Visit note: station-services division of the national railway

They are tendering for unattended drinks kiosks and need a six-axis collaborative robot arm with a fork for paper cups. It fetches a cup, carries it to the coffee machine and serves it over the counter. Customers stand within its reach, with no fence. The framework is for 1,000 arms a year.

What they ask:
- Reach 919 mm from the upright axis to the tool face. Payload 4 kg at that face, tool included. All axes 180°/s. At least 150° of turn each way about the upright.
- Repeatability ±0.1 mm, because later tools will press buttons. These need 24 V and signals at the tool face.
- One cup a minute, 16 hours a day.
- Not over 22 kg with the fork; two fitters lift it in.
- It must feel contact and stop, and hold its load when power fails. ISO 10218-1 applies.
- IP54, 0 to 50 °C, 48 V DC, 225 W on average. It is wiped down daily, so no cable may hang outside.

What it must fit:
- A steel plate with four M8 bolts and two 6 mm dowels, all on a 160 mm circle.
- A counter whose top is 155 mm above that plate, with a 123 mm hole. The counter is two slabs that part at the hole.
- Tools to ISO 9409-1-50-4-M6.
- A 16 oz cup, 88 mm across at the top, 60 mm at the bottom and 130 mm high. The arm must let go of it by setting it down.

Price carries most of the points. I believe €12,000 an arm wins, which leaves a works cost of about €5,500. The railway's own technicians must be able to exchange a failed joint with hand tools, and they want few kinds of spare drive.

## Design

**What the shoulder has to hold**

The worst case is the arm stretched out level with 4 kg on the flange. Two links of 403 mm between axes and 103.5 mm from the wrist axis to the flange give 910 mm from the shoulder axis. The payload alone asks 4 × 9.81 × 0.910 = 35.7 N m there. With the arm's own weight I estimate 87 to 89 N m. That figure governs the layout: each kilogram near the wrist costs the shoulder 8 to 9 N m.

The elbow sees 4 × 9.81 × 0.507 = 19.9 N m from the payload. The forearm roll sees it at a lever of √(136² + 103.5²) = 171 mm, so 6.7 N m, or about 9.4 with the wrist's weight.

**Links side by side, drives in the joints**

I could put each link in a fork of the one before. Then the forearm folds only until it meets the upper arm's flank. I set the upper arm beside the shoulder and elbow instead, so the forearm swings past it. The tool axis stands 136 mm aside, and √(909.7² + 136²) = 919.8 mm gives the reach. The price is twist in the links, and a wrist that software must keep off the upper arm. A customer's arm could be crushed there, so a safety-rated limit in the controller stops wrist and fork while the 120 mm of ISO 13854 are still left, at the cost of some folding.

Motors in the base with belts would lighten the arm, but belts through six axes leave no clear way for cables and no joint that a technician can exchange whole. So each joint is a hollow cartridge: strain wave gear, frameless motor, brake, encoders and drive board in a row, slid into its link from the output side.

One cartridge size would suit the spares list best. But a size 25 gear weighs 1.31 kg and a size 14 gear 0.41 kg. Three large ones in elbow, forearm and wrist would add 0.9 × 9.81 × (0.57 + 0.81 + 0.85) = 20 N m at the shoulder, whose motor has 106 − 89 = 17 to spare. Size 20 at the shoulder is rated 52 N m and fails outright. I take three sizes, and J1 to J3 share shaft, carrier and drive board.

| | Gear, rated / peak | Motor torque through the gear at 70% |
|---|---|---|
| J1, J2 | size 25, 87 / 204 N m | 1.25 × 121 × 0.7 = 106 N m |
| J3 | size 20, 52 / 107 N m | 0.75 × 101 × 0.7 = 53 N m |
| J4 to J6 | size 14, 10 / 36 N m | 0.28 × 101 × 0.7 = 20 N m |

At 180°/s the large motors turn at 30 × 121 = 3,630 rpm. J2 at rated torque delivers 87 × 3.14 = 273 W, or 390 W at the motor, which is rated 400 W.

**Feeling a customer's hand**

Reading motor current costs nothing, but a gear that loses 30% hides up to 26 N m at the shoulder, or 29 N at the tool. So each gear drives its link through a turned 7075 spool with strain gauges in a neck 1.5 mm thick. At 204 N m the large neck sees 204,000 / (2π × 33.5² × 1.5) = 19 MPa, still readable. An equal tilt brings it to √(39² + 3 × 19²) = 51 MPa; 7075-T6 yields at about 500 and endures about 160.

The next link must not be pressed onto that neck. At J1 and J4 to J6 it slides on by hand, as H6 on a spigot 0.02 mm smaller, and eight screws sloping by 15° draw it down on the spool's face. At J1 that pull is 8 × 7 kN × sin 15° = 14 kN. With the loosest fit I estimate a grip of 380 N m against 204. At J2 and J3 the upper arm has a web, held by eight M5 screws along the axis.

Spring-applied brakes hold 1.5 × 121 = 181 N m at J1 and J2, twice the worst load, and slip before the gear's peak. Two stop lines each take off the torque and close the brakes without firmware.

**Cables that twist and never show**

Slip rings would give endless turning, but six of them cost money and length, and 150° each way doesn't need them. The cores run through a steel tube in each joint, with a 13 mm bore in the large joints and 10 mm in the small. A tie and a rubber grip clamp them at both ends. In the wrist tube, 93 mm long, 175° moves the outermost core 12.4 mm sideways, which takes up √(93² + 12.4²) − 93 = 0.8 mm; I leave 2 mm of slack.

**Hollow links at 1,000 a year**

The €5,500 rules out pressure dies for six different links, and milling such hollow shapes from solid. Tubes with milled ends need little tooling, but from the shoulder on every link meets a joint at a right angle, and so gains seams to seal and wipe. I sand-cast the links in A356 round cores, heat-treat them and machine them where other pieces mate. Walls are 3.2 to 3.4 mm. Openings let hands reach the drive boards; above the base their PC-ABS covers are moulded, 2.5 mm thick, on foam gaskets.

The opening corners are the weak places of the castings. With J1 at its peak and the arm level, the torque bends the upper arm sideways. Its webs therefore run on along the side walls and fade out in arcs, and the rims under the shoulder cover and the lower arm cover get a bead of 8 × 14 mm. I estimate about 105 MPa there against a yield of 165. That wants strain gauges on a first casting, and test bars from the foundry. Over millions of cycles A356 endures only about 60, which J1 reaches at 204 × 60/105 = 117 N m: the controller must keep daily moves under that, or the beads must grow.

Cartridge housings, shields, carriers, tool flange and tool adapter are turned from 6061. The large motor shafts are 42CrMo4, the small ones 7075 to save weight. Gears, motors, brakes, encoders, bearings and seals are bought.

**Counter and cup**

J1 lies in the base, with its gap 140 mm up, 15 mm under the counter's top. A two-piece ring edges the hole. The fork is moulded in PA6-GF30 with a rubber liner. The cup sits in it at 79 mm across. Its taper frees it: once the cup stands and the fork has sunk 30 mm, the cup is 72 mm wide at the top of the nylon ring, where the mouth is 75.

**Building and mending it**

Each cartridge is built and calibrated on the bench. Assembly then runs outward from the base: cartridge into its link, harness threaded and tied, next link on. Only the elbow goes on with both its cartridges already in it. Bands, covers and fork come last. Encoder rings sit on set screws, so a cartridge comes apart for grease or a brake disc. To exchange a joint, the technician takes off the links beyond it.

**Check against the note**

The two safety-rated limits are settings of the controller, and the rest for the cup comes loose with the arm, so the model that follows shows none of them. No arm is released without all three.

- Reach: met, 919 mm.
- Payload: met. In the worst pose J2 holds 87 to 89 N m; its motor can hold 106, and the gear's limits are 140 on average and 204 at peak. The gear's rated 87 is the load for its catalogue life at 2,000 rpm, not a ceiling; 89 would cost 1 − (87/89)³ = 7% of that life. J3 stays under 89 × 537/940 = 51 N m, as if all the weight hung at the load's centre; its motor can hold 53. J4 reaches about 10.1 N m with the load's centre 30 mm off the flange, where its motor can hold 20 and its gear takes 14 on average. The load chart allows 4 kg to 30 mm and 3 kg to 100 mm.
- Speed: not shown. 400 W at 1.25 N m is 3,060 rpm; the maker's curve has to show 89 / (121 × 0.7) = 1.05 N m at 3,630 rpm on 48 V, and for J3, whose 230 W at 0.75 N m is 2,930 rpm, 51 / (101 × 0.7) = 0.72 N m at 3,030 rpm, or J1 to J3 need faster windings. Then to be tested with all axes moving.
- Turn: met, 175° each way.
- Repeatability: to be tested. The 19-bit output encoder resolves 2π × 919 / 524,288 = 0.011 mm.
- Duty: to be tested on a life rig.
- Mass: met. The budget is 17.3 kg; my sum of the pieces is nearer 18.4, of 22 allowed.
- Contact stop and ISO 10218-1: to be tested. At 180°/s the tool face moves at 3.14 × 0.919 = 2.9 m/s, too fast beside customers: whenever the kiosk is open, a safety-rated speed limit holds arm and fork to 0.25 m/s, or to less if contact-force and spill tests ask for it. Half a turn and back with the fork's tip 1.2 m out, 2 × 3.14 × 1.2 = 7.5 m, then takes 30 s of the minute a cup; whether the coffee fits into the other 30 is to be tried. Holding without power: met by the brake ratings, 181 N m at J2 against 89, 81 at J3 against 51, and 30 at J4 to J6 against 10.1.
- IP54 and temperature: to be tested. Lip seals close the joint gaps. Heat leaves each drive through a pad, carrier and motor housing into the casting.
- 225 W: not held yet. The rails allow 48 × (5 + 0.8 + 0.8) = 317 W; the controller must cap the motors' mean at 225/48 − 1.6 = 3.1 A, and a sum over one cup's moves has to show that this is enough.
- No outside cables: met.
- Foot, counter and tool face: met, with four 9 mm holes and two reamed to 6 on 160 mm, a 122 mm base for the 123 mm hole, and four M6 on 50 mm. An eight-pin socket in the flange carries 24 V and signals.
- Cup: met on the rest that comes with the arm, missed on the bare counter, where the root of the level fork touches down 13 mm too soon. The rest is a slice of 80 mm 6061 bar, 40 mm high, taped to the counter where the cup is served; its edge stays 140 mm clear of that root. It leaves 40 − 13 = 27 mm under the root, and ISO 13854 asks 25 for a finger. A whole hand there is a case for the contact-force tests.
- Exchange with hand tools: met in the layout, though J1's plugs are reached from under the foot, so the arm comes off its plate first, and its glued joint seal has to come out before its cartridge; the time is to be tried.
- Few spare drives: met, three kinds for six joints.
- Price: not costed; quotes for 1,000 sets must be added up against the €5,500 before the tender. Sand castings, shared cartridge pieces and moulded covers serve it.

design.py (build123d, millimetres) builds the pieces and their assembly, and ends with product, the parts list, where each made piece names the folder of its shop programs. Its other words: bodies: what moves as one, the first standing still; joins: how the copies of a body hold; joints: a tree, each at 0 in the pose drawn; couples: gears, screws, belts and cables; cables: drawn only; order: each copy with the way it comes from, and how far; show: about six seconds of the product at work; stands: false if it is held, hung or bolted down; mounted: what a wall, door or bench holds; bends: pressed aside as the other moves; yearly: how many are made in a year; spec: the ratings, loads, sizes and flows of such a product; drives: what moves each axis; tools: tool points with their payload; tolerances: datums, sizes and fits that matter, by piece. Part 1 of 4:

FILE: design.py
"""Six-axis collaborative service arm, 4 kg payload and 919 mm reach, with a cup fork."""

import math
from dataclasses import dataclass
from functools import cache
from itertools import accumulate

from build123d import *


# ---------------------------------------------------------------- axes
SHOULDER_HEIGHT = 355  # J2 over the foot, which stands under the counter
LINK_LENGTH = 400  # J2 to J3, and J3 to J5
ELBOW_OFFSET = 50
WRIST_OFFSET = 136
FLANGE_REACH = 103.5
ARM_SPAN = math.hypot(LINK_LENGTH, ELBOW_OFFSET)
ARM_LEAN = math.degrees(math.atan2(ELBOW_OFFSET, LINK_LENGTH))
POSE = (0, -42.2, -116.3, -2, 59.5, 0)  # J1 to J6, from the arm pointing straight up
LIMITS = ((-175, 175), (-135, 130), (-175, 135), (-175, 175), (-175, 175), (-175, 175))
SPEED = 180
PAYLOAD = 4  # all that the flange carries, the tool too

# ---------------------------------------------------------------- general sizes
CAST_WALL, ARM_WALL, BASE_WALL = 3.2, 3.4, 3.3
COVER_WALL = 2.5
JOINT_GAP = 1
SEAM_GAP, GASKET_H = 1, 1.5  # a cover's seam, and the free height of the foam in it
FIT = 0.04  # play of a spigot, taken off its diameter
SLIDE = 0.1  # the same, in the bore of a casting
SHAFT_GRIP, SHIELD_GRIP, TUBE_GRIP = 0.01, 0.02, 0.03  # interference of the ball bearings and of the cable tube
SLEEVE_GRIP = 0.04  # the same, of a wear sleeve on its shaft
SPIGOT_PLAY = 0.02  # a link's skirt slides onto its torque sensor, as H6 on g6
FLOAT = 0.02  # play round the sprung rear bearing, the encoder's bearing and in the encoders' hubs
EDGE = 0.4  # lead-in chamfer
DRAFT = 1
SIDE_FACE = 58  # the mouths of J2, J3 and J5, from the arm's middle plane
BAND_STATION = 200  # the mouth of J4, from J3
WRIST_MOUTH = 74.5  # the mouth of J6, from J5
BAND_D, BAND_WIDTH, BAND_WALL, BAND_SCREW_ANGLE = 87, 10, 2.5, 74
FOREARM_BAND_TURN, WRIST_BAND_TURN = 5, 90
SUNK = 0.2  # a countersunk head under a round face
PITCH = {2: 0.4, 2.5: 0.45, 3: 0.5, 4: 0.7, 5: 0.8, 6: 1, 8: 1}  # M8 is the fine thread of panel fittings
TAP_DRILL = {2: 1.6, 2.5: 2.05, 3: 2.5, 4: 3.3, 5: 4.2, 6: 5, 8: 7}
CLEARANCE = {2: 2.4, 2.5: 2.9, 3: 3.4, 4: 4.5, 5: 5.5, 6: 6.6, 8: 9}
HEAD_D = {2: 3.8, 2.5: 4.5, 3: 5.5, 4: 7, 5: 8.5, 6: 10}  # ISO 4762
SINK_D = {2.5: 5.6, 3: 6.72}  # ISO 10642
RECESS_D = {3: 6, 5: 10}  # for the heads of ISO 7380
KEY = {2: 1.5, 2.5: 2, 3: 2.5, 4: 3, 5: 4, 6: 5}

# ---------------------------------------------------------------- base and counter ring
COUNTER_TOP = 155  # the counter is two slabs that meet at the arm's hole; one is taken off to set the arm in
RING_OUTER_D, RING_INNER_D, RING_T, RING_TURN = 127, 111, 2.5, 15
BASE_HEIGHT, BASE_TOP_D, BASE_BOTTOM_D = 140, 122, 134
FOOT_D, FOOT_T, FOOT_PCD, FOOT_PIN = 180, 9, 160, 6  # four M8 bolts and two dowels
BOLT_SEAT_D, BOLT_SEAT_PCD = 63, 204  # back-faced by a disc cutter
EARTH_SCREW, EARTH_ANGLE, EARTH_WASHERS = 5, 270, (0.6, 1)  # the earth terminal on the foot; its toothed and its plain washer
BOTTOM_D, BOTTOM_PCD, BOTTOM_OPENING, BOTTOM_RECESS, BOTTOM_RIM = 126, 117, 106, 4, 16
SHEET_T = 2
PORT = Pos(0, 91, 52) * Rot(-90, 0, 0)  # face of the connector boss
PORT_D, PORT_BORE, PORT_PCD = 70, 50, 61
INLET_D, INLET_LENGTH = 16, 12
POWER_BOARD_D, POWER_BOARD_PCD, POWER_POST, CLINCH_D = 47, 39, 20, 4.2

# ---------------------------------------------------------------- wrist end and tool
WRIST_BARREL = ((39, -66), (41, -20), (41.5, 25), (41, WRIST_MOUTH))  # radius, station
WRIST_END_R, WRIST_END = WRIST_BARREL[0]
WRIST_SEAM, SEAM_DEPTH = Pos(0, 0, -15.5) * Rot(222, 0, 0), 0.6
LIGHT_RING_H, CAP_H, CAP_EDGE = 6, 7, 4
CAP_PCD = 60
TONGUE_ARC, TONGUE_T = 48, 1.4  # three tongues of the cap part the light ring into three arcs
CAP_GAP, CAP_FOAM = 1.5, 2.2  # the foam ring under the light ring, fitted and free
WRIST_REAR = Pos(0, 0, WRIST_END) * Rot(0, 180, 0)
END_BOARD_D, END_BOARD_RECESS, END_POST = 68, 4, 10
FLANGE_D = 78
# ISO 9409-1-50-4-M6
ISO_RIM_D, ISO_RIM_H, ISO_PCD, ISO_SCREW, ISO_PIN, ISO_RECESS_D, ISO_RECESS_H = 63, 6, 50, 6, 6, 31.5, 5
FLANGE_POCKET_D, FLANGE_FLOOR = 41, 7
LOBE_D, LOBE_PCD, LOBE_ANGLES = 20, 38, (90, 180, 270)  # bays of the pocket, for the fittings' leads
FLANGE_PORT_Z, FLANGE_PORT_ANGLES = -12.5, (90, 180)  # tool socket, drag button
FITTING_SEAT_D, FITTING_SEAT_DEPTH, FITTING_D, FITTING_LENGTH = 12, 1, 8, 10  # their spot faces and their threads
ADAPTER_T = 5
FORK_SPIGOT_D, FORK_SPIGOT_H, ADAPTER_FLOOR = 70.5, 10, 4
FORK_TURN, FORK_KEY_D, FORK_KEY_ANGLE = -90, 5, 200  # a rib in a notch lets the fork go on one way only
CUP_SEAT = Pos(0, 66, 203) * Rot(-99, 0, 0)
FORK_RING_D, FORK_RING_BORE, FORK_RING_H = 116, 84, 24
FORK_MOUTH, MOUTH_LEAN = 72, 3.5  # the cup comes free once the fork has sunk 30
FLARE, LINER_SETBACK = 30, 1.5  # the nylon prongs guide in a cup that stands up to 8 aside
TIP_R, TIP_ANGLE = 6, 60  # their round tips, to each side of the mouth's middle
FORK_WALL, FORK_PLAY, FORK_PARTING = 3, 0.15, 11
FORK_FILLET = FORK_WALL / 2  # in its inside corners
LINER_D, LINER_T, LINER_DEPTH, LINER_WRAP = 112, 3, 12, 6  # its skirt ends so far past the ring's middle
CUP_TOP_D, CUP_BOTTOM_D, CUP_HEIGHT, CUP_ABOVE = 88, 60, 130, 40

# ---------------------------------------------------------------- skins of the links
# One row a section: its inner edge (y, z), its outer edge (y, z), its middle x, half its width, how much fuller than
# an ellipse its outer half is, and its swing about y. The sections fan out where a link turns toward a joint's face.
SHOULDER = (
    (54, -214, -54, -214, 0, 54, 0, 0),
    (53, -190, -53, -190, 0, 53, 0, 0),
    (49.5, -155, -49.5, -155, 0, 49.5, 0, 0),
    (47, -122, -48, -115, 0, 47, 0, 0),
    (47, -95, -53, -72, 0, 48.5, 0.02, 0),
    (48, -78, -60, -28, 0, 54, 0.08, 0),
    (49.5, -70, -59, 17, 0, 58.5, 0.13, 0),
    (51, -66, -38, 50, 0, 60.5, 0.1, 0),
    (53, -63, -6, 60, 0, 61, 0.03, 0),
    (55, -61.5, 27, 61, 0, 61, 0, 0),
    (SIDE_FACE, -61, SIDE_FACE, 61, 0, 61, 0, 0),
)
ARM_FACE = SIDE_FACE + JOINT_GAP
UPPER_ARM = (
    (ARM_FACE, 61, ARM_FACE, -61, 0, 61, 0, 0),
    (63, 62, 88, -61, 0, 61, 0, 0),
    (66, 65, 121, -48, 0, 60.5, 0.05, 0),
    (69, 72, 143, -9, 1, 59, 0.08, 1),
    (71, 86, 150, 44, 2.5, 57, 0.07, 3),
    (72, 112, 151, 100, 6.5, 53, 0.04, 5),
    (72, 155, 151, 155, 12, 50, 0.03, 6),
    (72, 205, 150, 205, 18, 49.5, 0.03, 5),
    (72, 255, 149, 255, 23, 50, 0.03, 2),
    (71, 298, 148, 310, 23, 51, 0.04, -4),
    (69.5, 325, 147, 362, 18, 52, 0.08, -11),
    (68, 339, 142, 408, 10, 53, 0.11, -16),
    (65.5, 345.5, 121, 444, 3, 54, 0.08, -18),
    (62.5, 348, 89, 457, 0, 55, 0.01, -18),
    (ARM_FACE, ARM_SPAN - 55, ARM_FACE, ARM_SPAN + 55, 0, 55, 0, -18),
)
BAND_R = BAND_D / 2
ELBOW = (
    (BAND_R, BAND_STATION, -BAND_R, BAND_STATION, ELBOW_OFFSET, BAND_R, 0, 0),
    (45, 170, -45, 170, 50.5, 45, 0, 0),
    (46, 137, -47, 135, 49.5, 46.5, 0, 4),
    (47, 105, -50, 97, 44.5, 47.5, 0.02, 11),
    (48, 81, -53, 55, 34.5, 49.5, 0.06, 18),
    (49, 67, -54, 14, 22, 52, 0.11, 23),
    (50, 60, -48, -23, 10, 54, 0.15, 25),
    (51.5, 57, -28, -46, 3, 55, 0.1, 25),
    (53, 56, -1, -54, 0.5, 55, 0.03, 25),
    (55, 55, 28, -55, 0, 55, 0, 25),
    (SIDE_FACE, 55, SIDE_FACE, -55, 0, 55, 0, 25),
)
FOREARM_START = BAND_STATION + JOINT_GAP - LINK_LENGTH
FOREARM = (
    (BAND_R, FOREARM_START, -BAND_R, FOREARM_START, 0, BAND_R, 0, 0),
    (42, -160, -42, -160, 0, 42, 0, 0),
    (39.5, -122, -39.5, -120, 0, 39.5, 0, 0),
    (38, -90, -37.5, -80, 0, 38, 0, 0),
    (38, -68, -42, -46, 0, 37.5, 0, 0),
    (39, -57, -66, -31, 0, 38.5, 0, 0),
    (41, -50, -94, -14, 0, 40, 0.04, 0),
    (43, -47, -96, 20, 0, 41.5, 0.08, 0),
    (46, -45, -66, 41, 0, 42.5, 0.03, 0),
    (49.5, -44, -25, 45, 0, 43, 0.01, 0),
    (53.5, -43.5, 16, 45.5, 0, 43.5, 0.01, 0),
    (SIDE_FACE, -BAND_R, SIDE_FACE, BAND_R, 0, BAND_R, 0, 0),
)
NECK_START = ARM_FACE - WRIST_OFFSET
WRIST_NECK = (
    (NECK_START, -BAND_R, NECK_START, BAND_R, 0, BAND_R, 0, 0),
    (-66, -43.5, -66, 43.5, 0, 43.5, 0, 0),
    (-54, -45, -54, 45, 0, 42.5, 0, 0),
    (-43, -51, -43, 51, 0, 41.5, 0, 0),
    (-33, -58, -33, 58, 0, 40.5, 0, 0),
    (-18, -61, -18, 61, 0, 39, 0, 0),
    (-3, -61, -3, 61, 0, 37, 0, 0),
)
FORK_STEM = (
    (39, 0, -39, 0, 0, 39, 0, 0),
    (38.8, 15, -37.5, 15, 0, 38.5, 0, 0),
    (38.4, 40, -15, 40, 0, 31.5, 0, 0),
    (38.8, 70, 7, 70, 0, 24, 0, 0),
    (45.5, 106, 18, 106, 0, 26, 0, 0),
    (52, 141, 30, 141, 0, 36, 0, 0),
    (57, 177, 39, 177, 0, 46, 0, 0),
)
FORK_HOLLOW = (
    (35.2, 9, -35.2, 9, 0, 35.2, 0, 0),
    (35.1, 16, -32.6, 16, 0, 34.2, 0, 0),
    (34.8, 40, -10.5, 40, 0, 27.9, 0, 0),
    (34.5, 66, 8.5, 66, 0, 20.8, 0, 0),
)


@dataclass(frozen=True)
class Cover:
    """A cover that is cut from a link's skin, and comes off along y."""

    skin: tuple
    side: int  # the way it comes off
    turn: float  # its middle line, turned about y
    edge: tuple  # its parting seen from the side: y, z, corner radius
    screws: tuple  # x, y of the pad, z, and the way to the nearest wall
    free: int = 0  # how many of the first bosses stand free of the wall
    notched: bool = False  # the other screws lie in open notches, for a steep wall would end in a feather edge over a round recess
    beaded: bool = False  # the link has a bead under its rim, round the opening's corners


SHOULDER_COVER = Cover(
    SHOULDER, -1, 0, ((-20, 130, 0), (-20, -88, 22), (-140, -112, 0)),
    ((43, -20, 30, 35), (-43, -20, 30, 145), (52, -20, -17, -8), (-52, -20, -17, 188), (44, -20, -54, -10), (-44, -20, -54, 190)), beaded=True,
)
ELBOW_COVER = Cover(
    ELBOW, -1, 27, ((-14, -130, 0), (-14, 84, 16), (-140, 106, 0)),
    ((-43, -14, -16, 200), (43, -14, -16, -20), (-42, -14, 60, 175), (45, -14, 60, 5)),
)
FOREARM_COVER = Cover(
    FOREARM, -1, 0, ((-25, 110, 0), (-25, -76, 8), (-160, -105, 0)),
    ((0, -25, -65, -90), (36.5, -25, -6, 0), (-36.5, -25, -6, 180)), free=1, notched=True,
)
LOWER_ARM_COVER = Cover(
    UPPER_ARM, 1, 0, ((114, -130, 0), (114, 56, 18), (220, 84, 0)),
    ((42, 114, -23, -30), (-41, 114, -23, 210), (53, 114, 26, 0), (-51, 114, 26, 180)), beaded=True,
)
UPPER_ARM_COVER = Cover(
    UPPER_ARM, 1, 0, ((120, 530, 0), (120, 356, 14), (220, 330, 0)),
    ((33, 120, 424, 45), (-33, 120, 418, 150), (54, 120, 380, 15), (-35, 120, 376, 200)),
)
COVER_BOSS_D, COVER_POCKET_D, COVER_FLOOR = 10, 6.2, 2
LUG_D, LUG_H, PAD_D, GATE_D = 10, 12, 5.6, 2
BEAD_T, BEAD_W = 8, 14  # a rim's bead, from the skin and from the parting

# ---------------------------------------------------------------- joint cartridges
# A cartridge has its origin under the flexspline's brim, and z toward its output.
QUARTERS = (0, 90, 180, 270)
DIAGONALS = (45, 135, 225, 315)
BEARING_W, HUB_BEARING_W = 7, 4
SPRING_H, SPRING_LIP = 1.5, 1
LIP = 1.5
NECK_WALL, NECK_H = 1.5, 5  # the gauged neck of a torque sensor
DRAW_ANGLE = 15  # a link's radial screws slope, and so draw it down on the sensor's face
DRAW_SWING = math.degrees(math.asin(math.tan(math.radians(DRAW_ANGLE)) ** 2)) / 2  # they stand square to each other in pairs, which share an angle plate
HEAD_NOTCH_D = 8
TUBE_WALL, TUBE_SEAT, BOSS_R = 1, 8, 12.5
SEAL_H = 3
SHAFT_SEAL_Z, SHAFT_SEAL_H, SLEEVE_T, SLEEVE_H = 1, 4, 0.25, 6  # the seal in an end shield, and the steel sleeve under it on an aluminium shaft
FINE_CORD, GROOVE_W, GROOVE_DEPTH = 1, 1.5, 0.75  # the O-rings of the gears and of the tool flange's fittings
CAM_BEARING_T, CAM_BEARING_W = 4.7, 6.3  # the section of a wave generator's thin bearing
BOARD_T = 1.6
BOARD_POST, POST_STUD = 4, 5
SMALL_SCREW = 2.5
POST_ANGLES, BRAKE_ANGLES = (30, 150, 270), (0, 120, 240)
LEAD_ANGLE, NOTCH_ANGLES, NOTCH_R = 122, (215, 325), 3  # the motor's leads; the notches of a drive board for the signal leads
PROBE_D, PROBE_LENGTH, PROBE_LEAD, PROBE_HOLE = 1.5, 3, 2.2, 2.1  # a thermistor; its lead as far as the bend into its hole in the housing
FLAT_LENGTH, DISC_PLAY = 10.5, 0.2  # the brake disc slides on the shaft's flats
HUB_H, SET_SCREW, SET_ANGLES = 4, 3, (90, 180)  # the hubs of the encoder rings
ENCODER_GAP = 2  # from the rings to the reader's board
READER_ANGLES = (0, 200)
CARRIER_PILOT, CARRIER_FLOOR, CARRIER_SCREW = 1, 3, 35
LEG_SIDES, LEG_SPAN, LEG_RIM, LEG_FILLET = (-1, 1, 1), 6, 3.5, 4.5  # a leg's screw stands to one side of its post
BOARD_BORE = 12  # cable hole of the power board and the end board

# The harness is clamped at both ends of each cable tube: a tie squeezes a rubber grip round the cores and against the tongue of a steel plate.
LANE, BEND = 2.7, 3.2  # the pitch of the trunk's three cores; bend radius in diameters
PAIR_D, PAIR_PITCH = 0.9, 1  # the torque sensor's two pairs
BOND_D, BOND_LANE = 1.6, (-3.2, -2.5)  # the earth core that bridges a joint's bearings
GRIP_W, GRIP_FRONT, GRIP_BACK, GRIP_R, GRIP_Z, GRIP_H = 11, -5.2, 2.4, 2, 2, 4.5
GRIP_SQUEEZE = 0.3  # its slots are so much narrower than the cores, and the tie sinks as far into it
TIE_W, TIE_T, TIE_HEAD = 2.5, 1, 4
PLATE_T, PLATE_RIM, EAR = 1, 2.8, 1.5  # a tie plate, its metal round a screw, and the ears that keep the tie on its tongue
TIE_PCD, TIE_ANGLE, TIE_SCREW, TIE_POST, TIE_STUD = 20, 55, 5, 8, 4  # its screws on a sensor's boss; its posts on a drive board
TONGUE_W, GRIP_TOP = GRIP_W - 2 * GRIP_SQUEEZE, GRIP_Z + GRIP_H
TERMINAL_T, TERMINAL_REACH, TERMINAL_H, BARREL = 0.5, 5, 5.5, 4  # a ring terminal; an angled one's height


@dataclass(frozen=True)
class Core:
    """Shaft, bearings, brake, encoders, carrier and board; gear sizes 20 and 25 share the large set."""

    name: str
    tube_d: float
    bore: float  # of the motor shaft
    seal_d: float
    front: tuple  # bearing: bore, outside
    rear: tuple
    hub: tuple
    stack: float  # length of the stator's iron
    winding: float  # overhang of the winding at each end
    shaft_top: float
    nose: tuple  # the shaft's end, under its seal and in the wave generator; the seal's outside
    cam_screw: float
    cam_web: float  # the wave generator, under its screws' heads
    shaft_material: str
    brake_d: float
    brake_h: float
    brake_pcd: float
    brake_screw: float
    encoder_d: float
    lead_hole: float
    post_pcd: float
    carrier_d: float
    board_d: float
    pad: tuple  # the thermal pad: length, width
    bridge_y: float  # the row of MOSFETs over it
    cable_d: float  # a core of the trunk that leaves this joint
    phase_d: float

    tube_bore = property(lambda c: c.tube_d - 2 * TUBE_WALL)
    iron_top = property(lambda c: -BEARING_W - 1 - c.winding)
    floor = property(lambda c: c.iron_top - c.stack - c.winding - 1)
    back = property(lambda c: c.floor - BEARING_W - SPRING_H - SPRING_LIP)
    rear_face = property(lambda c: Pos(0, 0, c.back) * Rot(180, 0, 0))
    magnet_seat = property(lambda c: c.rear[0] + 3)
    tail_d = property(lambda c: c.rear[0] - 0.5)
    tail_flats = property(lambda c: c.rear[0] - 2)
    ring_seat = property(lambda c: c.rear[0] - 3)
    cam_pcd = property(lambda c: (c.nose[0] + c.seal_d) / 2)
    cam_screw_length = property(lambda c: c.cam_web + 5)
    carrier_bore = property(lambda c: c.brake_d + 1)
    floor_r = property(lambda c: c.carrier_bore / 2 - 0.8)
    lead_r = property(lambda c: (c.carrier_bore + c.lead_hole) / 2 + 0.1)
    probe = property(lambda c: c.rear_face * Rot(0, 0, NOTCH_ANGLES[0]) * Pos(c.carrier_bore / 2 + 1.2, 0, 0))
    bead = property(lambda c: c.probe * Pos(0, 0, c.back - c.floor - 0.3) * Rot(0, 45, 0) * Pos(0, 0, -PROBE_LEAD))
    reader_pcd = property(lambda c: c.encoder_d + 6.5)
    pad_y = property(lambda c: c.hub[1] / 2 + 2.5 + c.pad[1] / 2)
    # heights over the motor's rear face
    shoulder = property(lambda c: c.brake_h + 0.5)
    tail_h = property(lambda c: c.shoulder + HUB_H)
    track = property(lambda c: c.tail_h + 2.5)
    tube_end = property(lambda c: c.track + HUB_H)
    hub_bearing = property(lambda c: c.tube_end + 1)
    reader = property(lambda c: c.track + ENCODER_GAP)
    deck = property(lambda c: c.reader + BOARD_T + CARRIER_FLOOR)
    board = property(lambda c: c.deck + BOARD_POST)


LARGE = Core("large", tube_d=15, bore=19, seal_d=21, front=(30, 42), rear=(25, 37), hub=(15, 21), stack=16, winding=5, shaft_top=20,
             nose=(30, 37), cam_screw=2.5, cam_web=3,
             shaft_material="alloy steel 42CrMo4", brake_d=54, brake_h=16, brake_pcd=47, brake_screw=25, encoder_d=40, lead_hole=5,
             post_pcd=62, carrier_d=68, board_d=70, pad=(32, 8), bridge_y=20.5, cable_d=2.3, phase_d=2)
SMALL = Core("small", tube_d=12, bore=14, seal_d=16, front=(25, 37), rear=(20, 32), hub=(12, 18), stack=10, winding=4, shaft_top=10.5,
             nose=(24, 32), cam_screw=2, cam_web=11,
             shaft_material="aluminium 7075-T6", brake_d=44, brake_h=14, brake_pcd=38, brake_screw=20, encoder_d=32, lead_hole=4,
             post_pcd=50, carrier_d=55, board_d=55, pad=(24, 6), bridge_y=16, cable_d=2, phase_d=1.4)


@dataclass(frozen=True)
class Size:
    """A joint size, named after the hat-type strain wave gear that it is built round."""

    name: str
    core: Core
    gear_d: float
    ring_h: float
    gear_h: float
    spline_d: float
    flex_d: float
    pilot_d: float
    outer_pcd: float
    inner_pcd: float
    screw: float
    count: int
    spline_count: int
    mount_length: float
    gear_screw_length: float
    sensor_screw_length: float
    plate_t: float
    flange_t: float
    seat_d: float
    seat_t: float
    insert: tuple  # the threaded inserts of a deep seat: outside thread, its pitch, drill
    key_screw: float
    stator_d: float
    stator_bore: float
    housing_d: float
    sensor_d: float
    head_d: float  # the spigot of the next link
    o_rings: tuple  # their bores: under the flexspline's brim, on the circular spline
    floor_t: float
    head_t: float
    link_screw: float
    pin: float
    pin_length: float
    pin_pcd: float
    radial: tuple  # angles of the next link's screws round the spigot
    radial_z: float
    radial_screw: tuple  # its length, and how much of that lies in the link
    axial: tuple  # angles of a web's screws
    ratio: int
    rated: float
    peak: float

    pitch = property(lambda s: 360 / s.count)
    angles = property(lambda s: [(k + 0.5) * s.pitch for k in range(s.count)])
    spline_angles = property(lambda s: s.angles if s.spline_count == s.count else [k * 360 / s.spline_count for k in range(s.spline_count)])
    output_angles = property(lambda s: [a for a in s.spline_angles if a not in QUARTERS])  # four of sixteen give way to the link's screws
    seat = property(lambda s: -s.plate_t - s.flange_t)
    spigot_d = property(lambda s: s.head_d - SPIGOT_PLAY if s.radial else s.head_d)
    neck_r = property(lambda s: (s.inner_pcd - HEAD_D[s.screw]) / 2 - 0.75)
    neck_z = property(lambda s: s.gear_h + s.floor_t)
    head_z = property(lambda s: s.neck_z + NECK_H)
    top = property(lambda s: s.head_z + s.head_t)
    head_room = property(lambda s: max(s.core.shaft_top + s.core.cam_web + s.core.cam_screw + 1 - s.gear_h, 0))  # over the cam's screws
    pin_proud = property(lambda s: s.pin_length - PIN_SEAT)
    gear_screw_z = property(lambda s: s.seat + 0.5 + s.gear_screw_length)
    pin_angle = property(lambda s: 0 if s.axial else 11)


def in_pairs(angles, spread):
    return tuple(a + side * spread for a in angles for side in (-1, 1))


SIZE25 = Size("25", LARGE, gear_d=110, ring_h=22, gear_h=34, spline_d=85, flex_d=63, pilot_d=88, outer_pcd=102, inner_pcd=77,
              screw=4, count=12, spline_count=16, mount_length=40, gear_screw_length=25, sensor_screw_length=20, plate_t=4, flange_t=5,
              seat_d=92, seat_t=8, insert=(6.5, 0.75, 6.1), key_screw=3, stator_d=76, stator_bore=48, housing_d=82,
              sensor_d=92, head_d=92, o_rings=(92, 68), floor_t=4, head_t=11, link_screw=5, pin=3, pin_length=20, pin_pcd=77,
              radial=in_pairs(DIAGONALS, 11.25), radial_z=48.6, radial_screw=(12, 5), axial=in_pairs(QUARTERS, 9.5), ratio=120, rated=87, peak=204)
SIZE20 = Size("20", LARGE, gear_d=90, ring_h=20.5, gear_h=29, spline_d=70, flex_d=51, pilot_d=70, outer_pcd=84, inner_pcd=62,
              screw=3, count=12, spline_count=16, mount_length=35, gear_screw_length=25, sensor_screw_length=16, plate_t=3, flange_t=4,
              seat_d=76, seat_t=7, insert=(), key_screw=2.5, stator_d=60, stator_bore=38, housing_d=68,
              sensor_d=76, head_d=76, o_rings=(74, 54), floor_t=4, head_t=10, link_screw=5, pin=3, pin_length=20, pin_pcd=68,
              radial=(), radial_z=0, radial_screw=(0, 0), axial=in_pairs(QUARTERS, 9.5), ratio=100, rated=52, peak=107)
SIZE14 = Size("14", SMALL, gear_d=70, ring_h=16.5, gear_h=23.5, spline_d=50, flex_d=36, pilot_d=48, outer_pcd=64, inner_pcd=44,
              screw=3, count=8, spline_count=8, mount_length=30, gear_screw_length=20, sensor_screw_length=16, plate_t=3, flange_t=4,
              seat_d=56, seat_t=6, insert=(5, 0.5, 4.7), key_screw=2.5, stator_d=50, stator_bore=30, housing_d=55,
              sensor_d=53, head_d=66, o_rings=(53, 37), floor_t=4, head_t=8, link_screw=3, pin=2.5, pin_length=16, pin_pcd=55,
              radial=tuple(range(0, 360, 45)), radial_z=36.5, radial_screw=(10, 4), axial=(), ratio=100, rated=10, peak=36)
BRIM_T = 2.5
PIN_SEAT, PIN_SPRING = 6, 0.04  # a spring pin clocks the next link before the spigot enters it
SEAL_SEAT, SEAL_DEPTH, SEAL_SQUEEZE = 2.5, 3, 0.45  # the rabbet of a joint seal, and how far its lip is pressed back
CORD, CORD_SEAT, CORD_DEPTH = 1.5, 2.1, 1.2  # the O-rings of the base
ARM_WEB, ARM_PILOT, ARM_LAND, SPOT_FACE = 7, 3, 3, 1.5
J2_HORNS, J3_HORNS = (5, 120, 56), (22, 294, 52)  # x, z and radius of the hollow arc in which each web of the upper arm ends
SKIRT_LEDGE = 4  # it lies on the sensor's face
DISH_DEPTH, DISH_T, DISH_HOLE, TOOLING_PCD = 5.5, 4, 18, 32

# Where each cartridge lies in the link that holds it, and in the link that it turns
SIDEWAYS = Rot(-90, 0, 0)
MOUTH14 = SIZE14.top - SIZE14.head_t - JOINT_GAP
J1_IN_BASE = Pos(0, 0, 100)
J1_IN_SHOULDER = Pos(0, 0, -SHOULDER_HEIGHT) * J1_IN_BASE
J2_IN_SHOULDER = J2_IN_ARM = Pos(0, 43, 0) * SIDEWAYS
J3_AXIS = Pos(0, 54, 0) * SIDEWAYS
J3_IN_ELBOW = J3_AXIS * Rot(0, 0, 210)  # its power plugs point toward J4
J3_IN_ARM = Pos(0, 0, ARM_SPAN) * J3_AXIS * Rot(0, 0, 180)  # the harness lies untwisted near mid-travel
J4_IN_ELBOW = Pos(ELBOW_OFFSET, 0, BAND_STATION - MOUTH14)
J4_IN_FOREARM = Pos(0, 0, BAND_STATION - MOUTH14 - LINK_LENGTH)
J5_AXIS = Pos(0, SIDE_FACE - MOUTH14, 0) * SIDEWAYS
J5_IN_FOREARM = J5_AXIS * Rot(0, 0, 15)  # it is screwed in with J5 at 60, where its output's notches stand over the screws
J5_IN_WRIST = Pos(0, -WRIST_OFFSET, 0) * J5_AXIS
J6_IN_WRIST = Pos(0, 0, WRIST_MOUTH - MOUTH14)
J6_IN_FLANGE = Pos(0, 0, -FLANGE_REACH) * J6_IN_WRIST
MOUTH1 = BASE_HEIGHT - J1_IN_BASE.position.Z
MOUTH2 = SIDE_FACE - J2_IN_SHOULDER.position.Y
MOUTH3 = SIDE_FACE - J3_IN_ELBOW.position.Y

# The links in the product
AT_BASE = Pos()
AT_SHOULDER = Pos(0, 0, SHOULDER_HEIGHT) * Rot(0, 0, POSE[0])
AT_ARM = AT_SHOULDER * Rot(0, POSE[1] - ARM_LEAN, 0)
AT_ELBOW = AT_ARM * Pos(0, 0, ARM_SPAN) * Rot(0, ARM_LEAN + POSE[2], 0)
AT_FOREARM = AT_ELBOW * Pos(ELBOW_OFFSET, 0, LINK_LENGTH) * Rot(0, 0, POSE[3])
AT_WRIST = AT_FOREARM * Rot(0, POSE[4], 0) * Pos(0, WRIST_OFFSET, 0)
AT_FLANGE = AT_WRIST * Pos(0, 0, FLANGE_REACH) * Rot(0, 0, POSE[5])
AT_FORK = AT_FLANGE * Pos(0, 0, ADAPTER_T) * Rot(0, 0, FORK_TURN)


# ================================================================ features
@dataclass(frozen=True)
class Holes:
    """Like holes; each goes down -z from its place. kind: drill, flat (flat-bottomed), mill (a plunged end mill), ream or tap."""

    name: str
    places: list
    d: float
    depth: float
    kind: str = "drill"
    through: bool = False
    above: float = 0  # how far over its place the metal may begin
    sink: float = 0  # diameter of a countersink at its place

    drill_d = property(lambda h: TAP_DRILL[h.d] if h.kind == "tap" else round(h.d - 0.2, 1) if h.kind == "ream" else h.d)
    run_out = property(lambda h: 0 if h.through else 3 * PITCH[h.d] if h.kind == "tap" else 1 if h.kind == "ream" else 0)


def countersunk(name, places, screw, depth):
    return Holes(name, places, CLEARANCE[screw], depth, through=True, above=0.5, sink=SINK_D[screw])


def on_circle(pcd, angles, z=0, at=Pos(), flip=False):
    """Places on a pitch circle that look along +z, or -z if flipped."""
    return [at * Rot(0, 0, a) * Pos(pcd / 2, 0, z) * Rot(180 * flip, 0, 0) for a in angles]


def on_rim(r, angles, z, at=Pos()):
    """Places round a rim that look outward."""
    return [at * Rot(0, 0, a) * Pos(r, 0, z) * Rot(0, 90, 0) for a in angles]


def half_section(points):
    """The sketch of a turned shape from (radius, z) corners."""
    with BuildSketch(Plane.XZ) as sketch:
        with BuildLine():
            Polyline(*points, close=True)
        make_face()
    return sketch.sketch


def turned(points, at=Pos()):
    """A solid of revolution, to add or to cut with."""
    return Solid.revolve(half_section(points).face(), 360, Axis.Z).moved(at)


def ring(bore, outside, z0, z1):
    """Corners of a plain ring or disc."""
    return [(bore / 2, z0), (outside / 2, z0), (outside / 2, z1), (bore / 2, z1)]


def chamfered(points, size=EDGE):
    """Corners, listed anticlockwise, with a chamfer on each square outside edge."""
    corners, out = [Vector(p) for p in points], []
    for k, here in enumerate(corners):
        before, after = corners[k - 1] - here, corners[(k + 1) % len(corners)] - here
        if here.X > 0 and after.normalized().cross(before.normalized()).Z > 0.99 and min(before.length, after.length) > 2 * size:
            out += [here + before.normalized() * size, here + after.normalized() * size]
        else:
            out.append(here)
    return [(p.X, p.Y) for p in out]


def drill(*patterns):
    """Cuts hole patterns in the part that is being built."""
    for h in patterns:
        r, pilot, end = h.d / 2, h.drill_d / 2, h.depth + h.run_out
        mouth = [(h.sink / 2 + h.above, h.above), (r, r - h.sink / 2)] if h.sink else [(r, h.above)]
        points = [(0, h.above), *mouth, (r, -h.depth)]
        if h.run_out:
            points += [(pilot, -h.depth), (pilot, -end)]
        points.append((0, -end if h.through or h.kind in ("flat", "mill") else -end - 0.6 * pilot))
        tool = turned(points)
        add([tool.moved(at) for at in h.places], mode=Mode.SUBTRACT)


def faired(rows, wall=0, count=25):
    """Rows at even steps on splines through the given ones, set in by a wall's thickness."""
    run = [0, *accumulate(math.dist(a[:2], b[:2]) + math.dist(a[2:4], b[2:4]) for a, b in zip(rows, rows[1:]))]
    curves = [Edge.make_spline([Vector(v, s) for v, s in zip(column, run)], parameters=run).geom_adaptor() for column in zip(*rows)]
    out = []
    for k in range(count):
        s = run[-1] * k / (count - 1)
        row, rate = [c.Value(s).X() for c in curves], [c.DN(s, 1).X() for c in curves]
        across = Vector(row[2] - row[0], row[3] - row[1])
        for i, inward in ((0, across), (2, -across)):
            normal = Vector(rate[i + 1], -rate[i]).normalized()
            normal *= math.copysign(1, normal.dot(inward)) * wall
            row[i], row[i + 1] = row[i] + normal.X, row[i + 1] + normal.Y
        row[5] -= wall
        out.append(row)
    return out


@cache
def skin(rows, wall=0):
    """A link's flowing body, lofted through its sections; with a wall, the room inside it."""
    round_arc, sections = 0.552, []  # the handle length at which a cubic follows a quarter ellipse
    for y0, z0, y1, z1, x, half, fuller, swing in faired(rows, wall):
        middle = Vector(x, (y0 + y1) / 2, (z0 + z1) / 2)
        u, v = (way.rotate(Axis.Y, swing) for way in (Vector(0, y0 - y1, z0 - z1) / 2, Vector(half, 0, 0)))
        quarters = ((u, v, round_arc), (v, -u, round_arc + fuller), (-u, -v, round_arc + fuller), (-v, u, round_arc))
        sections.append(Wire([Edge.make_bezier(*(middle + p for p in (a, a + b * f, b + a * f, b))) for a, b, f in quarters]))
    return Solid.make_loft(sections)


# ================================================================ made pieces of a cartridge
def motor_housing_profile(s):
    c, bore, bearing = s.core, s.stator_d / 2, (s.core.rear[1] + FLOAT) / 2
    rim, iron_end, pocket = (s.gear_d - SLIDE) / 2, c.iron_top - c.stack, c.back + SPRING_LIP
    pilot, rebate = (c.carrier_bore - FIT) / 2, c.back + CARRIER_PILOT
    return chamfered([(bearing - 2, c.back), (pilot, c.back), (pilot, rebate), (s.housing_d / 2, rebate), (s.housing_d / 2, s.seat), (rim, s.seat),
                      (rim, -s.plate_t), (bore, -s.plate_t), (bore, iron_end), (bore - 1, iron_end), (bore - 1, c.floor), (bearing, c.floor),
                      (bearing, pocket), (bearing - 2, pocket)])


def key_place(s, at=Pos(), flip=True):
    """The head of a screw under the housing's flange clocks the cartridge in its seat."""
    return on_circle(s.outer_pcd, [s.pitch], s.seat, at, flip)


def carrier_screw_angles(c):
    return [a + side * math.degrees(2 * LEG_SPAN / c.post_pcd) for a, side in zip(POST_ANGLES, LEG_SIDES)]


def motor_housing_holes(s):
    c, top, wall = s.core, -s.plate_t, s.core.floor - s.core.back
    engaged = CARRIER_SCREW - c.deck - CARRIER_PILOT
    return [
        Holes("mounting holes", on_circle(s.outer_pcd, s.angles, top), CLEARANCE[s.screw], s.flange_t, through=True),
        Holes("gear screws", on_circle(s.outer_pcd, QUARTERS, top), SMALL_SCREW, s.flange_t, "tap", True),
        Holes("key screw", on_circle(s.outer_pcd, [s.pitch], top), s.key_screw, s.flange_t, "tap", True),
        Holes("brake screws", on_circle(c.brake_pcd, BRAKE_ANGLES, 0, c.rear_face), SMALL_SCREW, wall, "tap", True),
        Holes("carrier screws", on_circle(c.post_pcd, carrier_screw_angles(c), -CARRIER_PILOT, c.rear_face), SMALL_SCREW, engaged + 0.7, "tap"),
        Holes("motor lead", on_circle(2 * c.lead_r, [LEAD_ANGLE], 0, c.rear_face), c.lead_hole, wall + c.winding, "mill"),
        Holes("thermistor lead", [c.probe], PROBE_HOLE, wall + 1),
    ]


@cache
def make_motor_housing(s):
    with BuildPart() as housing:
        revolve(half_section(motor_housing_profile(s)), Axis.Z)
        drill(*motor_housing_holes(s))
    return housing.part


def o_ring_groove(bore, z0, z1):
    """In a face; the ring lies against its outer wall."""
    outside = bore + 2 * FINE_CORD
    return half_section(ring(outside - 2 * GROOVE_W, outside, z0, z1))


def end_shield_profile(s):
    """Its collar stands inside the flexspline, and holds the shaft's seal."""
    seal, top = s.core.nose[1] / 2, SHAFT_SEAL_Z + SHAFT_SEAL_H
    collar = min(seal + 2, s.flex_d / 2 - 1)
    bearing, spigot, rim, pilot = (s.core.front[1] - SHIELD_GRIP) / 2, (s.stator_d - FIT) / 2, (s.gear_d - 0.4) / 2, (s.pilot_d - FIT) / 2
    return chamfered([(bearing, -BEARING_W), (spigot, -BEARING_W), (spigot, -s.plate_t), (rim, -s.plate_t), (rim, 0), (pilot, 0),
                      (pilot, LIP), (collar, LIP), (collar, top), (seal, top), (seal, SHAFT_SEAL_Z), (seal - 1, SHAFT_SEAL_Z), (seal - 1, 0), (bearing, 0)], 0.3)


def end_shield_holes(s):
    return [
        Holes("mounting holes", on_circle(s.outer_pcd, s.angles), CLEARANCE[s.screw], s.plate_t, through=True),
        Holes("gear screws", on_circle(s.outer_pcd, QUARTERS), CLEARANCE[SMALL_SCREW], s.plate_t, through=True),
        Holes("room for the key screw's tip", on_circle(s.outer_pcd, [s.pitch]), CLEARANCE[s.key_screw], s.plate_t, through=True),
    ]


@cache
def make_end_shield(s):
    with BuildPart() as shield:
        revolve(half_section(end_shield_profile(s)), Axis.Z)
        revolve(o_ring_groove(s.o_rings[0], -GROOVE_DEPTH, 0), Axis.Z, mode=Mode.SUBTRACT)
        drill(*end_shield_holes(s))
    return shield.part


def motor_shaft_front(c, stock=0):
    """The front bearing's seat, and the thinner nose that the bearing slides over."""
    seat, nose = (c.front[0] + SHAFT_GRIP) / 2 + stock, (c.nose[0] - FIT) / 2 + stock
    return [(seat, -BEARING_W), (seat, 0), (nose, SHAFT_SEAL_Z), (nose, c.shaft_top)]


def motor_shaft_profile(c, stock=0):
    """stock: what turning leaves on the bearing seats and the nose for grinding."""
    rear = (c.rear[0] + SHAFT_GRIP) / 2 + stock
    seat, collar = (c.magnet_seat - FIT) / 2, c.front[0] / 2 + 1.5
    end, tail, journal = c.back - c.tail_h, (c.tail_d - DISC_PLAY) / 2, c.floor - BEARING_W
    hub, shoulder, seal = (c.ring_seat - FLOAT) / 2, c.back - c.shoulder, c.shaft_top - SEAL_H - 0.2
    return chamfered([(c.bore / 2, end), (hub, end), (hub, shoulder), (tail, shoulder), (tail, journal - 1), (rear, journal), (rear, c.floor),
                      (seat, c.floor), (seat, c.iron_top), (collar, c.iron_top), (collar, -BEARING_W), *motor_shaft_front(c, stock),
                      (c.seal_d / 2, c.shaft_top), (c.seal_d / 2, seal), (c.bore / 2, seal)], 0.3)


def motor_shaft_holes(c):
    return [Holes("wave generator screws", on_circle(c.cam_pcd, QUARTERS, c.shaft_top), c.cam_screw, 6, "tap")]


@cache
def make_motor_shaft(c):
    with BuildPart() as shaft:
        revolve(half_section(motor_shaft_profile(c)), Axis.Z)
        with BuildSketch(Plane.XY.offset(c.back - c.tail_h)):  # two flats drive the brake disc
            with GridLocations(c.tail_flats - DISC_PLAY + 4, 0, 2, 1):
                Rectangle(4, c.tail_d)
        extrude(amount=FLAT_LENGTH, mode=Mode.SUBTRACT)
        drill(*motor_shaft_holes(c))
    return shaft.part


def torque_sensor_profile(s, finished=True):
    """Unfinished, it lacks the groove round its neck and the trench round the tube's boss."""
    rim, head, bore, foot = min(s.sensor_d, s.spigot_d) / 2, s.spigot_d / 2, s.neck_r - NECK_WALL, s.gear_h - 2
    way, seat, stop = s.core.tube_bore / 2, (s.core.tube_d - FIT - TUBE_GRIP) / 2, s.gear_h + TUBE_SEAT
    overhang = [(head, s.head_z)] if head > rim else []
    recess = [(BOSS_R, s.gear_h + s.head_room), (BOSS_R, s.gear_h)] if s.head_room else []
    points = chamfered([(rim, foot), (rim, s.head_z), *overhang, (head, s.top), (bore, s.top), (bore, s.head_z), (way, s.head_z), (way, stop), (seat, stop),
                        (seat, s.gear_h + s.head_room), *recess, (s.spline_d / 2, s.gear_h), (s.spline_d / 2, foot)])
    if finished:
        k = min(range(len(points)), key=lambda i: math.dist(points[i], (bore, s.head_z)))
        points[k : k + 1] = [(bore, s.neck_z), (BOSS_R, s.neck_z), (BOSS_R, s.head_z)]
        points[2:2] = [(rim, s.neck_z), (s.neck_r, s.neck_z), (s.neck_r, s.head_z)]
    return points


def on_spigot(s, at=Pos(), lift=0):
    """Places of the screws that slope down into a sensor's head."""
    return [p * Rot(DRAW_SWING * (-1) ** (k // 2), -DRAW_ANGLE, 0) * Pos(0, 0, lift) for k, p in enumerate(on_rim(s.head_d / 2, s.radial, s.radial_z, at))]


def tie_screws(pcd, angle, z=0, at=Pos()):
    return on_circle(pcd, (angle, 180 - angle), z, at)


def boss_top(s):
    """Its tie plate lies on the gear's side of the gauged neck, so the harness's twist isn't read as torque."""
    return Pos(0, 0, s.head_z) * Rot(0, 0, 180)


def torque_sensor_holes(s):
    covered, engaged = s.angles if s.head_d > s.sensor_d else (), s.radial_screw[0] - s.radial_screw[1]
    patterns = [
        Holes("access holes", on_circle(s.inner_pcd, s.output_angles, s.top), HEAD_D[s.screw] + 0.5, s.head_t, through=True),
        Holes("notches for the mounting screws", on_circle(s.outer_pcd, covered, s.top), HEAD_NOTCH_D, s.head_t, "mill", True),
        Holes("spline screws", on_circle(s.inner_pcd, s.output_angles, s.gear_h, flip=True), CLEARANCE[s.screw], s.floor_t, through=True),
        Holes("spring pin", on_circle(s.pin_pcd, [s.pin_angle], s.top), s.pin, PIN_SEAT),
        Holes("tie plate screws", tie_screws(TIE_PCD, TIE_ANGLE, at=boss_top(s)), SMALL_SCREW, TIE_SCREW - PLATE_T + 0.7, "tap"),
        Holes("axial link screws", on_circle(s.inner_pcd, s.axial, s.top), s.link_screw, s.head_t, "tap", True),
        Holes("radial link screws", on_spigot(s), s.link_screw, engaged + 1.5 * PITCH[s.link_screw], "tap", above=0.8),
    ]
    return [h for h in patterns if h.places]


@cache
def make_torque_sensor(s):
    """The output flange: its foot closes the gear's grease chamber, its thin neck carries the strain gauges, and its head the next link."""
    with BuildPart() as sensor:
        revolve(half_section(torque_sensor_profile(s)), Axis.Z)
        revolve(o_ring_groove(s.o_rings[1], s.gear_h, s.gear_h + GROOVE_DEPTH), Axis.Z, mode=Mode.SUBTRACT)
        drill(*torque_sensor_holes(s))
    return sensor.part


def cable_tube_outline(s):
    """Ground all along, with a taper at each end that leads into the seal's lip and into the press fit."""
    r, start, end = (s.core.tube_d - FIT) / 2, s.core.back - s.core.tube_end, s.gear_h + TUBE_SEAT
    return [(r - 0.3, start), (r, start + 1), (r, end - 1), (r - 0.3, end)]


@cache
def make_cable_tube(s):
    """Turns with the output: it keeps the cables off the motor shaft, is the grease seal's land, and drives the output encoder's ring."""
    outline, bore = cable_tube_outline(s), s.core.tube_bore / 2
    with BuildPart() as tube:
        revolve(half_section([*outline, (bore, outline[-1][1]), (bore, outline[0][1])]), Axis.Z)
    return tube.part


def carrier_profile(c):
    bore, rim, bearing, ceiling = c.carrier_bore / 2, c.carrier_d / 2, (c.hub[1] + FLOAT) / 2, c.deck - CARRIER_FLOOR
    stop, relief, boss, lip = c.hub_bearing + HUB_BEARING_W, c.hub[1] / 2 + 1, c.hub[1] / 2 + 2, c.hub[1] / 2 - 1
    return chamfered([(bore, -CARRIER_PILOT), (rim, -CARRIER_PILOT), (rim, c.deck), (boss, c.deck), (boss, stop + 0.8), (lip, stop + 0.8), (lip, stop),
                      (bearing, stop), (bearing, c.hub_bearing), (relief, c.hub_bearing), (relief, ceiling), (bore, ceiling)], 0.3)


def carrier_windows(c):
    """The angles between which the cup's wall is milled away."""
    rim = math.degrees(2 * LEG_RIM / c.post_pcd)
    legs = [sorted(pair) for pair in zip(POST_ANGLES, carrier_screw_angles(c))]
    return [(leg[1] + rim, leg[1] + (after[0] - leg[1]) % 360 - rim) for leg, after in zip(legs, legs[1:] + legs[:1])]


def carrier_holes(c):
    half, screws = (c.deck + CARRIER_PILOT) / 2 + 0.1, carrier_screw_angles(c)
    return [
        Holes("board posts", on_circle(c.post_pcd, POST_ANGLES, c.deck), SMALL_SCREW, POST_STUD + 1, "tap"),
        Holes("screw holes, upper half", on_circle(c.post_pcd, screws, c.deck), CLEARANCE[SMALL_SCREW], half, through=True),
        Holes("screw holes, lower half", on_circle(c.post_pcd, screws, -CARRIER_PILOT, flip=True), CLEARANCE[SMALL_SCREW], half, through=True),
        Holes("reader screws", on_circle(c.reader_pcd, READER_ANGLES, c.deck), SMALL_SCREW, CARRIER_FLOOR, "tap", True),
    ]


@cache
def make_carrier(c):
    """Stands on three legs over the brake. It holds the output encoder's bearing and the reader, and leads the drive's heat to the motor housing."""
    with BuildPart() as carrier:
        revolve(half_section(carrier_profile(c)), Axis.Z)
        for start, end in carrier_windows(c):
            with BuildSketch(Plane.XY.offset(-CARRIER_PILOT)) as window:
                with BuildLine():
                    inner, outer = (CenterArc((0, 0), c.floor_r, start, end - start), CenterArc((0, 0), c.carrier_d, start, end - start))
                    Line(inner @ 0, outer @ 0)
                    Line(inner @ 1, outer @ 1)
                make_face()
                fillet(window.vertices().sort_by_distance((0, 0, 0))[:2], LEG_FILLET)
            extrude(amount=c.deck + CARRIER_PILOT, mode=Mode.SUBTRACT)
        drill(*carrier_holes(c))
    return carrier.part

def both_sides(corners):
    return [*corners, *((-x, y) for x, y in reversed(corners))]


def tie_plate_foot(pcd, angle):
    """From the end of the bend to its two screws."""
    screws, root = tie_screws(pcd, angle), GRIP_BACK + 2 * PLATE_T
    x, y, _ = screws[0].position
    with BuildSketch() as foot:
        Polygon(*both_sides([(TONGUE_W / 2, root), (TONGUE_W / 2, root + PLATE_T), (x + PLATE_RIM, y - PLATE_RIM), (x + PLATE_RIM, y + PLATE_RIM)]), align=None)
        fillet([corner for corner in foot.vertices() if abs(corner.X) > x], 2)
        with Locations(*screws):
            Circle(CLEARANCE[SMALL_SCREW] / 2, mode=Mode.SUBTRACT)
    return foot.sketch


def tie_plate_tongue():
    """From the end of the bend to its ears; y is the height over the foot's back."""
    ears = GRIP_Z + (GRIP_H + TIE_W) / 2 + 0.2
    with BuildSketch() as tongue:
        Polygon(*both_sides([(TONGUE_W / 2, 2 * PLATE_T), (TONGUE_W / 2, ears), (TONGUE_W / 2 + EAR, ears), (TONGUE_W / 2 + EAR, ears + EAR)]), align=None)
        fillet([corner for corner in tongue.vertices() if abs(corner.X) > GRIP_W / 2], 0.5)
    return tongue.sketch


@cache
def make_tie_plate(pcd, angle):
    with BuildPart() as plate:
        extrude(tie_plate_foot(pcd, angle), PLATE_T)
        revolve(plate.faces().sort_by(Axis.Y)[0], Axis((0, GRIP_BACK + 2 * PLATE_T, 2 * PLATE_T), (-1, 0, 0)), 90)
        extrude(Plane.XZ.offset(-GRIP_BACK) * tie_plate_tongue(), -PLATE_T)
    return plate.part


def grip_outline(grow=0, back=GRIP_BACK):
    with BuildSketch() as outline:
        Polygon(*both_sides([(GRIP_W / 2 + grow, GRIP_FRONT - grow), (GRIP_W / 2 + grow, back)]), align=None)
        fillet(outline.vertices().group_by(Axis.Y)[0], GRIP_R + grow)
    return outline.sketch


@cache
def make_cable_grip(c):
    """It opens at the slit in which the torque sensor's pairs lie, and so goes round a harness that has its plugs."""
    with BuildPart() as grip:
        extrude(grip_outline(), GRIP_H)
        with BuildSketch():
            SlotCenterToCenter(2 * LANE, c.cable_d - GRIP_SQUEEZE)
            SlotCenterPoint((Vector(BOND_LANE) + Vector(-LANE, 0)) / 2, BOND_LANE, BOND_D - GRIP_SQUEEZE)
            Rectangle(PAIR_PITCH + PAIR_D - GRIP_SQUEEZE, GRIP_W, align=(Align.CENTER, Align.MAX))
        extrude(amount=GRIP_H, mode=Mode.SUBTRACT)
    return grip.part


@dataclass(frozen=True)
class Plug:
    """A power connector: its poles lie along x, the plus last."""

    piece: str
    name: str
    width: float
    pitch: float
    poles: int
    drill: float
    pegs: tuple = ()  # x, y, diameter
    socket: float = 10  # length of the socket
    mated: float = 17  # and with its plug
    lying: bool = False

    pins = property(lambda p: [(k - (p.poles - 1) / 2) * p.pitch for k in range(p.poles)])
    axis = property(lambda p: Pos(0, 0, PLUG_T / 2) * Rot(90, 0, 0) if p.lying else Pos())  # its z is the way that the cores leave


PLUG_T, PLUG_GRIP = 5.2, 0.04
XT30 = Plug("Power", "XT30, 2 poles, 15 A, 30 A peak", 10.2, 5, 2, 1.8)
XT30_LYING = Plug("Angled power", "XT30 right-angle, 2 poles, 15 A, 30 A peak", 10.2, 5, 2, 1.9, ((-5.5, -10, 1), (5.5, -10, 1)), 13, 21, True)
MICRO_FIT = Plug("Wrist power", "Micro-Fit with crimped contacts, 2 poles, 10.5 A", 6.9, 3, 2, 1, ((-4.5, 1.96, 1.3), (4.5, 1.96, 1.3)))
MR30 = Plug("Motor", "MR30, 3 poles, 15 A, 30 A peak", 12.2, 3.5, 3, 1.8)

# Sockets: x, y, turn, and the kind of a power socket. Only the motor's is under its board, in a window of the carrier.
DRIVE_SOCKETS = {
    LARGE: {"power in": (-15.5, -8, 0, XT30_LYING), "power out": (15.5, -8, 0, XT30_LYING), "motor": (0, 31, 180, MR30), "brake": (-26.3, -13.3, 0),
            "bus in": (-27, 2, 90), "bus out": (27, 2, 270), "encoders": (26, -11, 90), "torque": (0, -11, 0), "thermistor": (-26.3, -7, 0)},
    SMALL: {"power in": (-22, -1, 90, XT30), "power out": (22, -1, 90, MICRO_FIT), "motor": (0, 24.7, 180, MR30), "brake": (-18.8, -10, 0),
            "bus in": (-9, -17.5, 0), "bus out": (9, -17.5, 0), "encoders": (17, -10.5, 0), "torque": (0, -9.5, 0), "thermistor": (-12.2, -10.5, 0)},
}
POWER_SOCKETS = {"power in": (-18, -1, 90, XT30), "power out": (16, -1, 90, XT30), "bus in": (-9.2, -13, 0), "bus out": (9.2, -13, 0)}
END_SOCKETS = {"bus in": (0, 20, 0), "tool power": (20, 0, 270), "tool inputs": (0, -20, 180), "button": (-20, 0, 90)}  # their mouths face the bore


def round_board(d, bore, pcd, screw, sockets, notches=()):
    with BuildPart() as board:
        with BuildSketch():
            Circle(d / 2)
            Circle(bore / 2, mode=Mode.SUBTRACT)
            with PolarLocations(pcd / 2, len(POST_ANGLES), POST_ANGLES[0]):
                Circle(screw / 2 + 0.1, mode=Mode.SUBTRACT)
            for at in on_circle(d, notches):
                with Locations(at):
                    Circle(NOTCH_R, mode=Mode.SUBTRACT)
            for x, y, turn, plug in (socket for socket in sockets.values() if len(socket) > 3):
                for u, v, hole in (*((pin, 0, plug.drill) for pin in plug.pins), *plug.pegs):
                    with Locations(Pos(x, y) * Rot(0, 0, turn) * Pos(u, v)):
                        Circle(hole / 2, mode=Mode.SUBTRACT)
        extrude(amount=BOARD_T)
    return board.part


@cache
def make_drive_board(c):
    return round_board(c.board_d, c.tube_bore, c.post_pcd, SMALL_SCREW, DRIVE_SOCKETS[c], NOTCH_ANGLES)


def make_power_board():
    return round_board(POWER_BOARD_D, BOARD_BORE, POWER_BOARD_PCD, 3, POWER_SOCKETS)


def make_end_board():
    return round_board(END_BOARD_D, BOARD_BORE, CAP_PCD, 3, END_SOCKETS)


# ================================================================ seats in the links
@dataclass(frozen=True)
class Seat:
    """A machined bore: (radius, z) corners from its face inward, and the cast collar (radius, z0, z1) that it is cut in."""

    at: Location
    bore: list
    collars: list
    outside: float  # radius of its face
    bored: bool = False  # its first stretch is finished with a boring head


def cartridge_seat(s, at, mouth, outside):
    bore, ledge, end = s.gear_d / 2, s.seat_d / 2, s.seat - s.seat_t
    rabbet, floor = bore + SEAL_SEAT, mouth - SEAL_DEPTH
    corners = [(rabbet + EDGE, mouth), (rabbet, mouth - EDGE), (rabbet, floor), (bore, floor), (bore, s.seat), (ledge, s.seat), (ledge, end - 1)]
    collars = [(outside, end, -s.plate_t), (outside, floor - 3, mouth + 5)] if mouth > s.gear_h else [(outside, end, mouth + 5)]  # a deep seat is cored out
    return Seat(at, corners, collars, outside)


def cartridge_holes(s, at):
    """No tap reaches the ledge of a deep seat: it is drilled wider, for steel inserts that cut their own thread."""
    ledge = on_circle(s.outer_pcd, s.angles, s.seat, at)
    screws = Holes("cartridge inserts", ledge, s.insert[2], s.seat_t, through=True) if s.insert else Holes("cartridge screws", ledge, s.screw, s.seat_t, "tap", True)
    return [screws, Holes("cartridge key", key_place(s, at, flip=False), HEAD_D[s.key_screw] + 0.2, s.key_screw + 0.5)]


def skirt_seat(s, at, mouth, outside):
    """A close bore on a torque sensor's spigot, and a ledge on its face, which alone sets the link along the axis."""
    face, bore, ledge, end = mouth + JOINT_GAP, s.head_d / 2, s.pin_pcd / 2 - 3, s.top + SKIRT_LEDGE
    corners = [(bore + EDGE, face), (bore, face + EDGE), (bore, s.top), (ledge, s.top), (ledge, end + 1)]
    return Seat(at, corners, [(outside + 2, face - 5, end)], outside, bored=True)


def skirt_holes(s, at, outside, ledge=True):
    """The screws have flat seats and play in their holes, so they pull without locating."""
    grip, recess = s.radial_screw[1], RECESS_D[s.link_screw]
    sunk = outside - s.head_d / 2 - grip + recess / 4
    return [Holes("recesses", on_spigot(s, at, grip + sunk), recess, sunk, "flat"),
            Holes("radial screws", on_spigot(s, at, grip), CLEARANCE[s.link_screw], grip + 1, through=True),
            Holes("output pin", on_circle(s.pin_pcd, [s.pin_angle], s.top, at, True), s.pin + 0.2, (SKIRT_LEDGE if ledge else s.pin_proud) + 0.5, through=ledge)]


def web_seat(s, at, mouth, outside):
    """Clears the gear, and takes a torque sensor's head in the recess of a web. The land round the recess stands proud of the cast face, and is faced."""
    face, clear, pilot, way = mouth + JOINT_GAP, s.gear_d / 2 + 1, (s.head_d + SLIDE) / 2, s.neck_r - 4
    land, sweep = s.top - ARM_PILOT, pilot + ARM_LAND + 1.5
    corners = [(clear + EDGE, face), (clear, face + EDGE), (clear, face + 18), (sweep, face + 18), (sweep, land), (pilot, land), (pilot, s.top),
               (way, s.top), (way, s.top + 0.5)]
    collars = [(outside + 2, face - 5, face + 6), (outside + 8, land + 1, s.top + ARM_WEB), (pilot + ARM_LAND, land, s.top),
               (way + 2, s.top, s.top + DISH_DEPTH + DISH_T)]
    return Seat(at, corners, collars, outside)


def web_dish(s, at):
    """The sunk middle of a web, with the cable's hole."""
    rim, floor = s.neck_r - 5.5, s.top + DISH_DEPTH
    return turned([(0, s.top - 1), (rim, s.top - 1), (rim, floor), (DISH_HOLE / 2, floor), (DISH_HOLE / 2, floor + 6), (0, floor + 6)], at)


def web_horns(s, at, x, z, r):
    """The web runs on along both side walls, past the corners of the cover's opening, and fades into them round a hollow arc"""
    land = s.top - ARM_PILOT + 1
    axis = (at * Pos(0, 0, land)).position
    with BuildPart() as horns:
        with BuildSketch(Plane.XZ.offset(-axis.Y)):
            with Locations((x, (axis.Z + z) / 2)):
                Rectangle(3 * r, abs(z - axis.Z))
            with Locations((x, z)):
                Circle(r, mode=Mode.SUBTRACT)
        extrude(amount=land - s.top - ARM_WEB)
    return horns.part


def web_screws(s, at):
    return on_circle(s.inner_pcd, s.axial, s.top + ARM_WEB - SPOT_FACE, at)


def web_holes(s, at):
    return [
        Holes("spot faces", on_circle(s.inner_pcd, s.axial, s.top + ARM_WEB, at), 10, SPOT_FACE, "mill"),
        Holes("web screws", web_screws(s, at), CLEARANCE[s.link_screw], ARM_WEB - SPOT_FACE, through=True),
        Holes("tooling holes", on_circle(TOOLING_PCD, (0, 180), s.top + DISH_DEPTH, at, True), CLEARANCE[5], DISH_T, through=True),
        Holes("output pin", on_circle(s.pin_pcd, [s.pin_angle], s.top + ARM_WEB, at), s.pin + 0.2, ARM_WEB, through=True),
    ]


def band_places(at, turn):
    return [at * Rot(0, 0, turn + a) * Pos(0, 0, MOUTH14 + JOINT_GAP + BAND_WIDTH / 2) for a in (0, 180)]


def band_screws(at, turn, r=BAND_R - SUNK):
    return [p for half in band_places(at, turn) for p in on_rim(r, (-BAND_SCREW_ANGLE, BAND_SCREW_ANGLE), 0, half)]
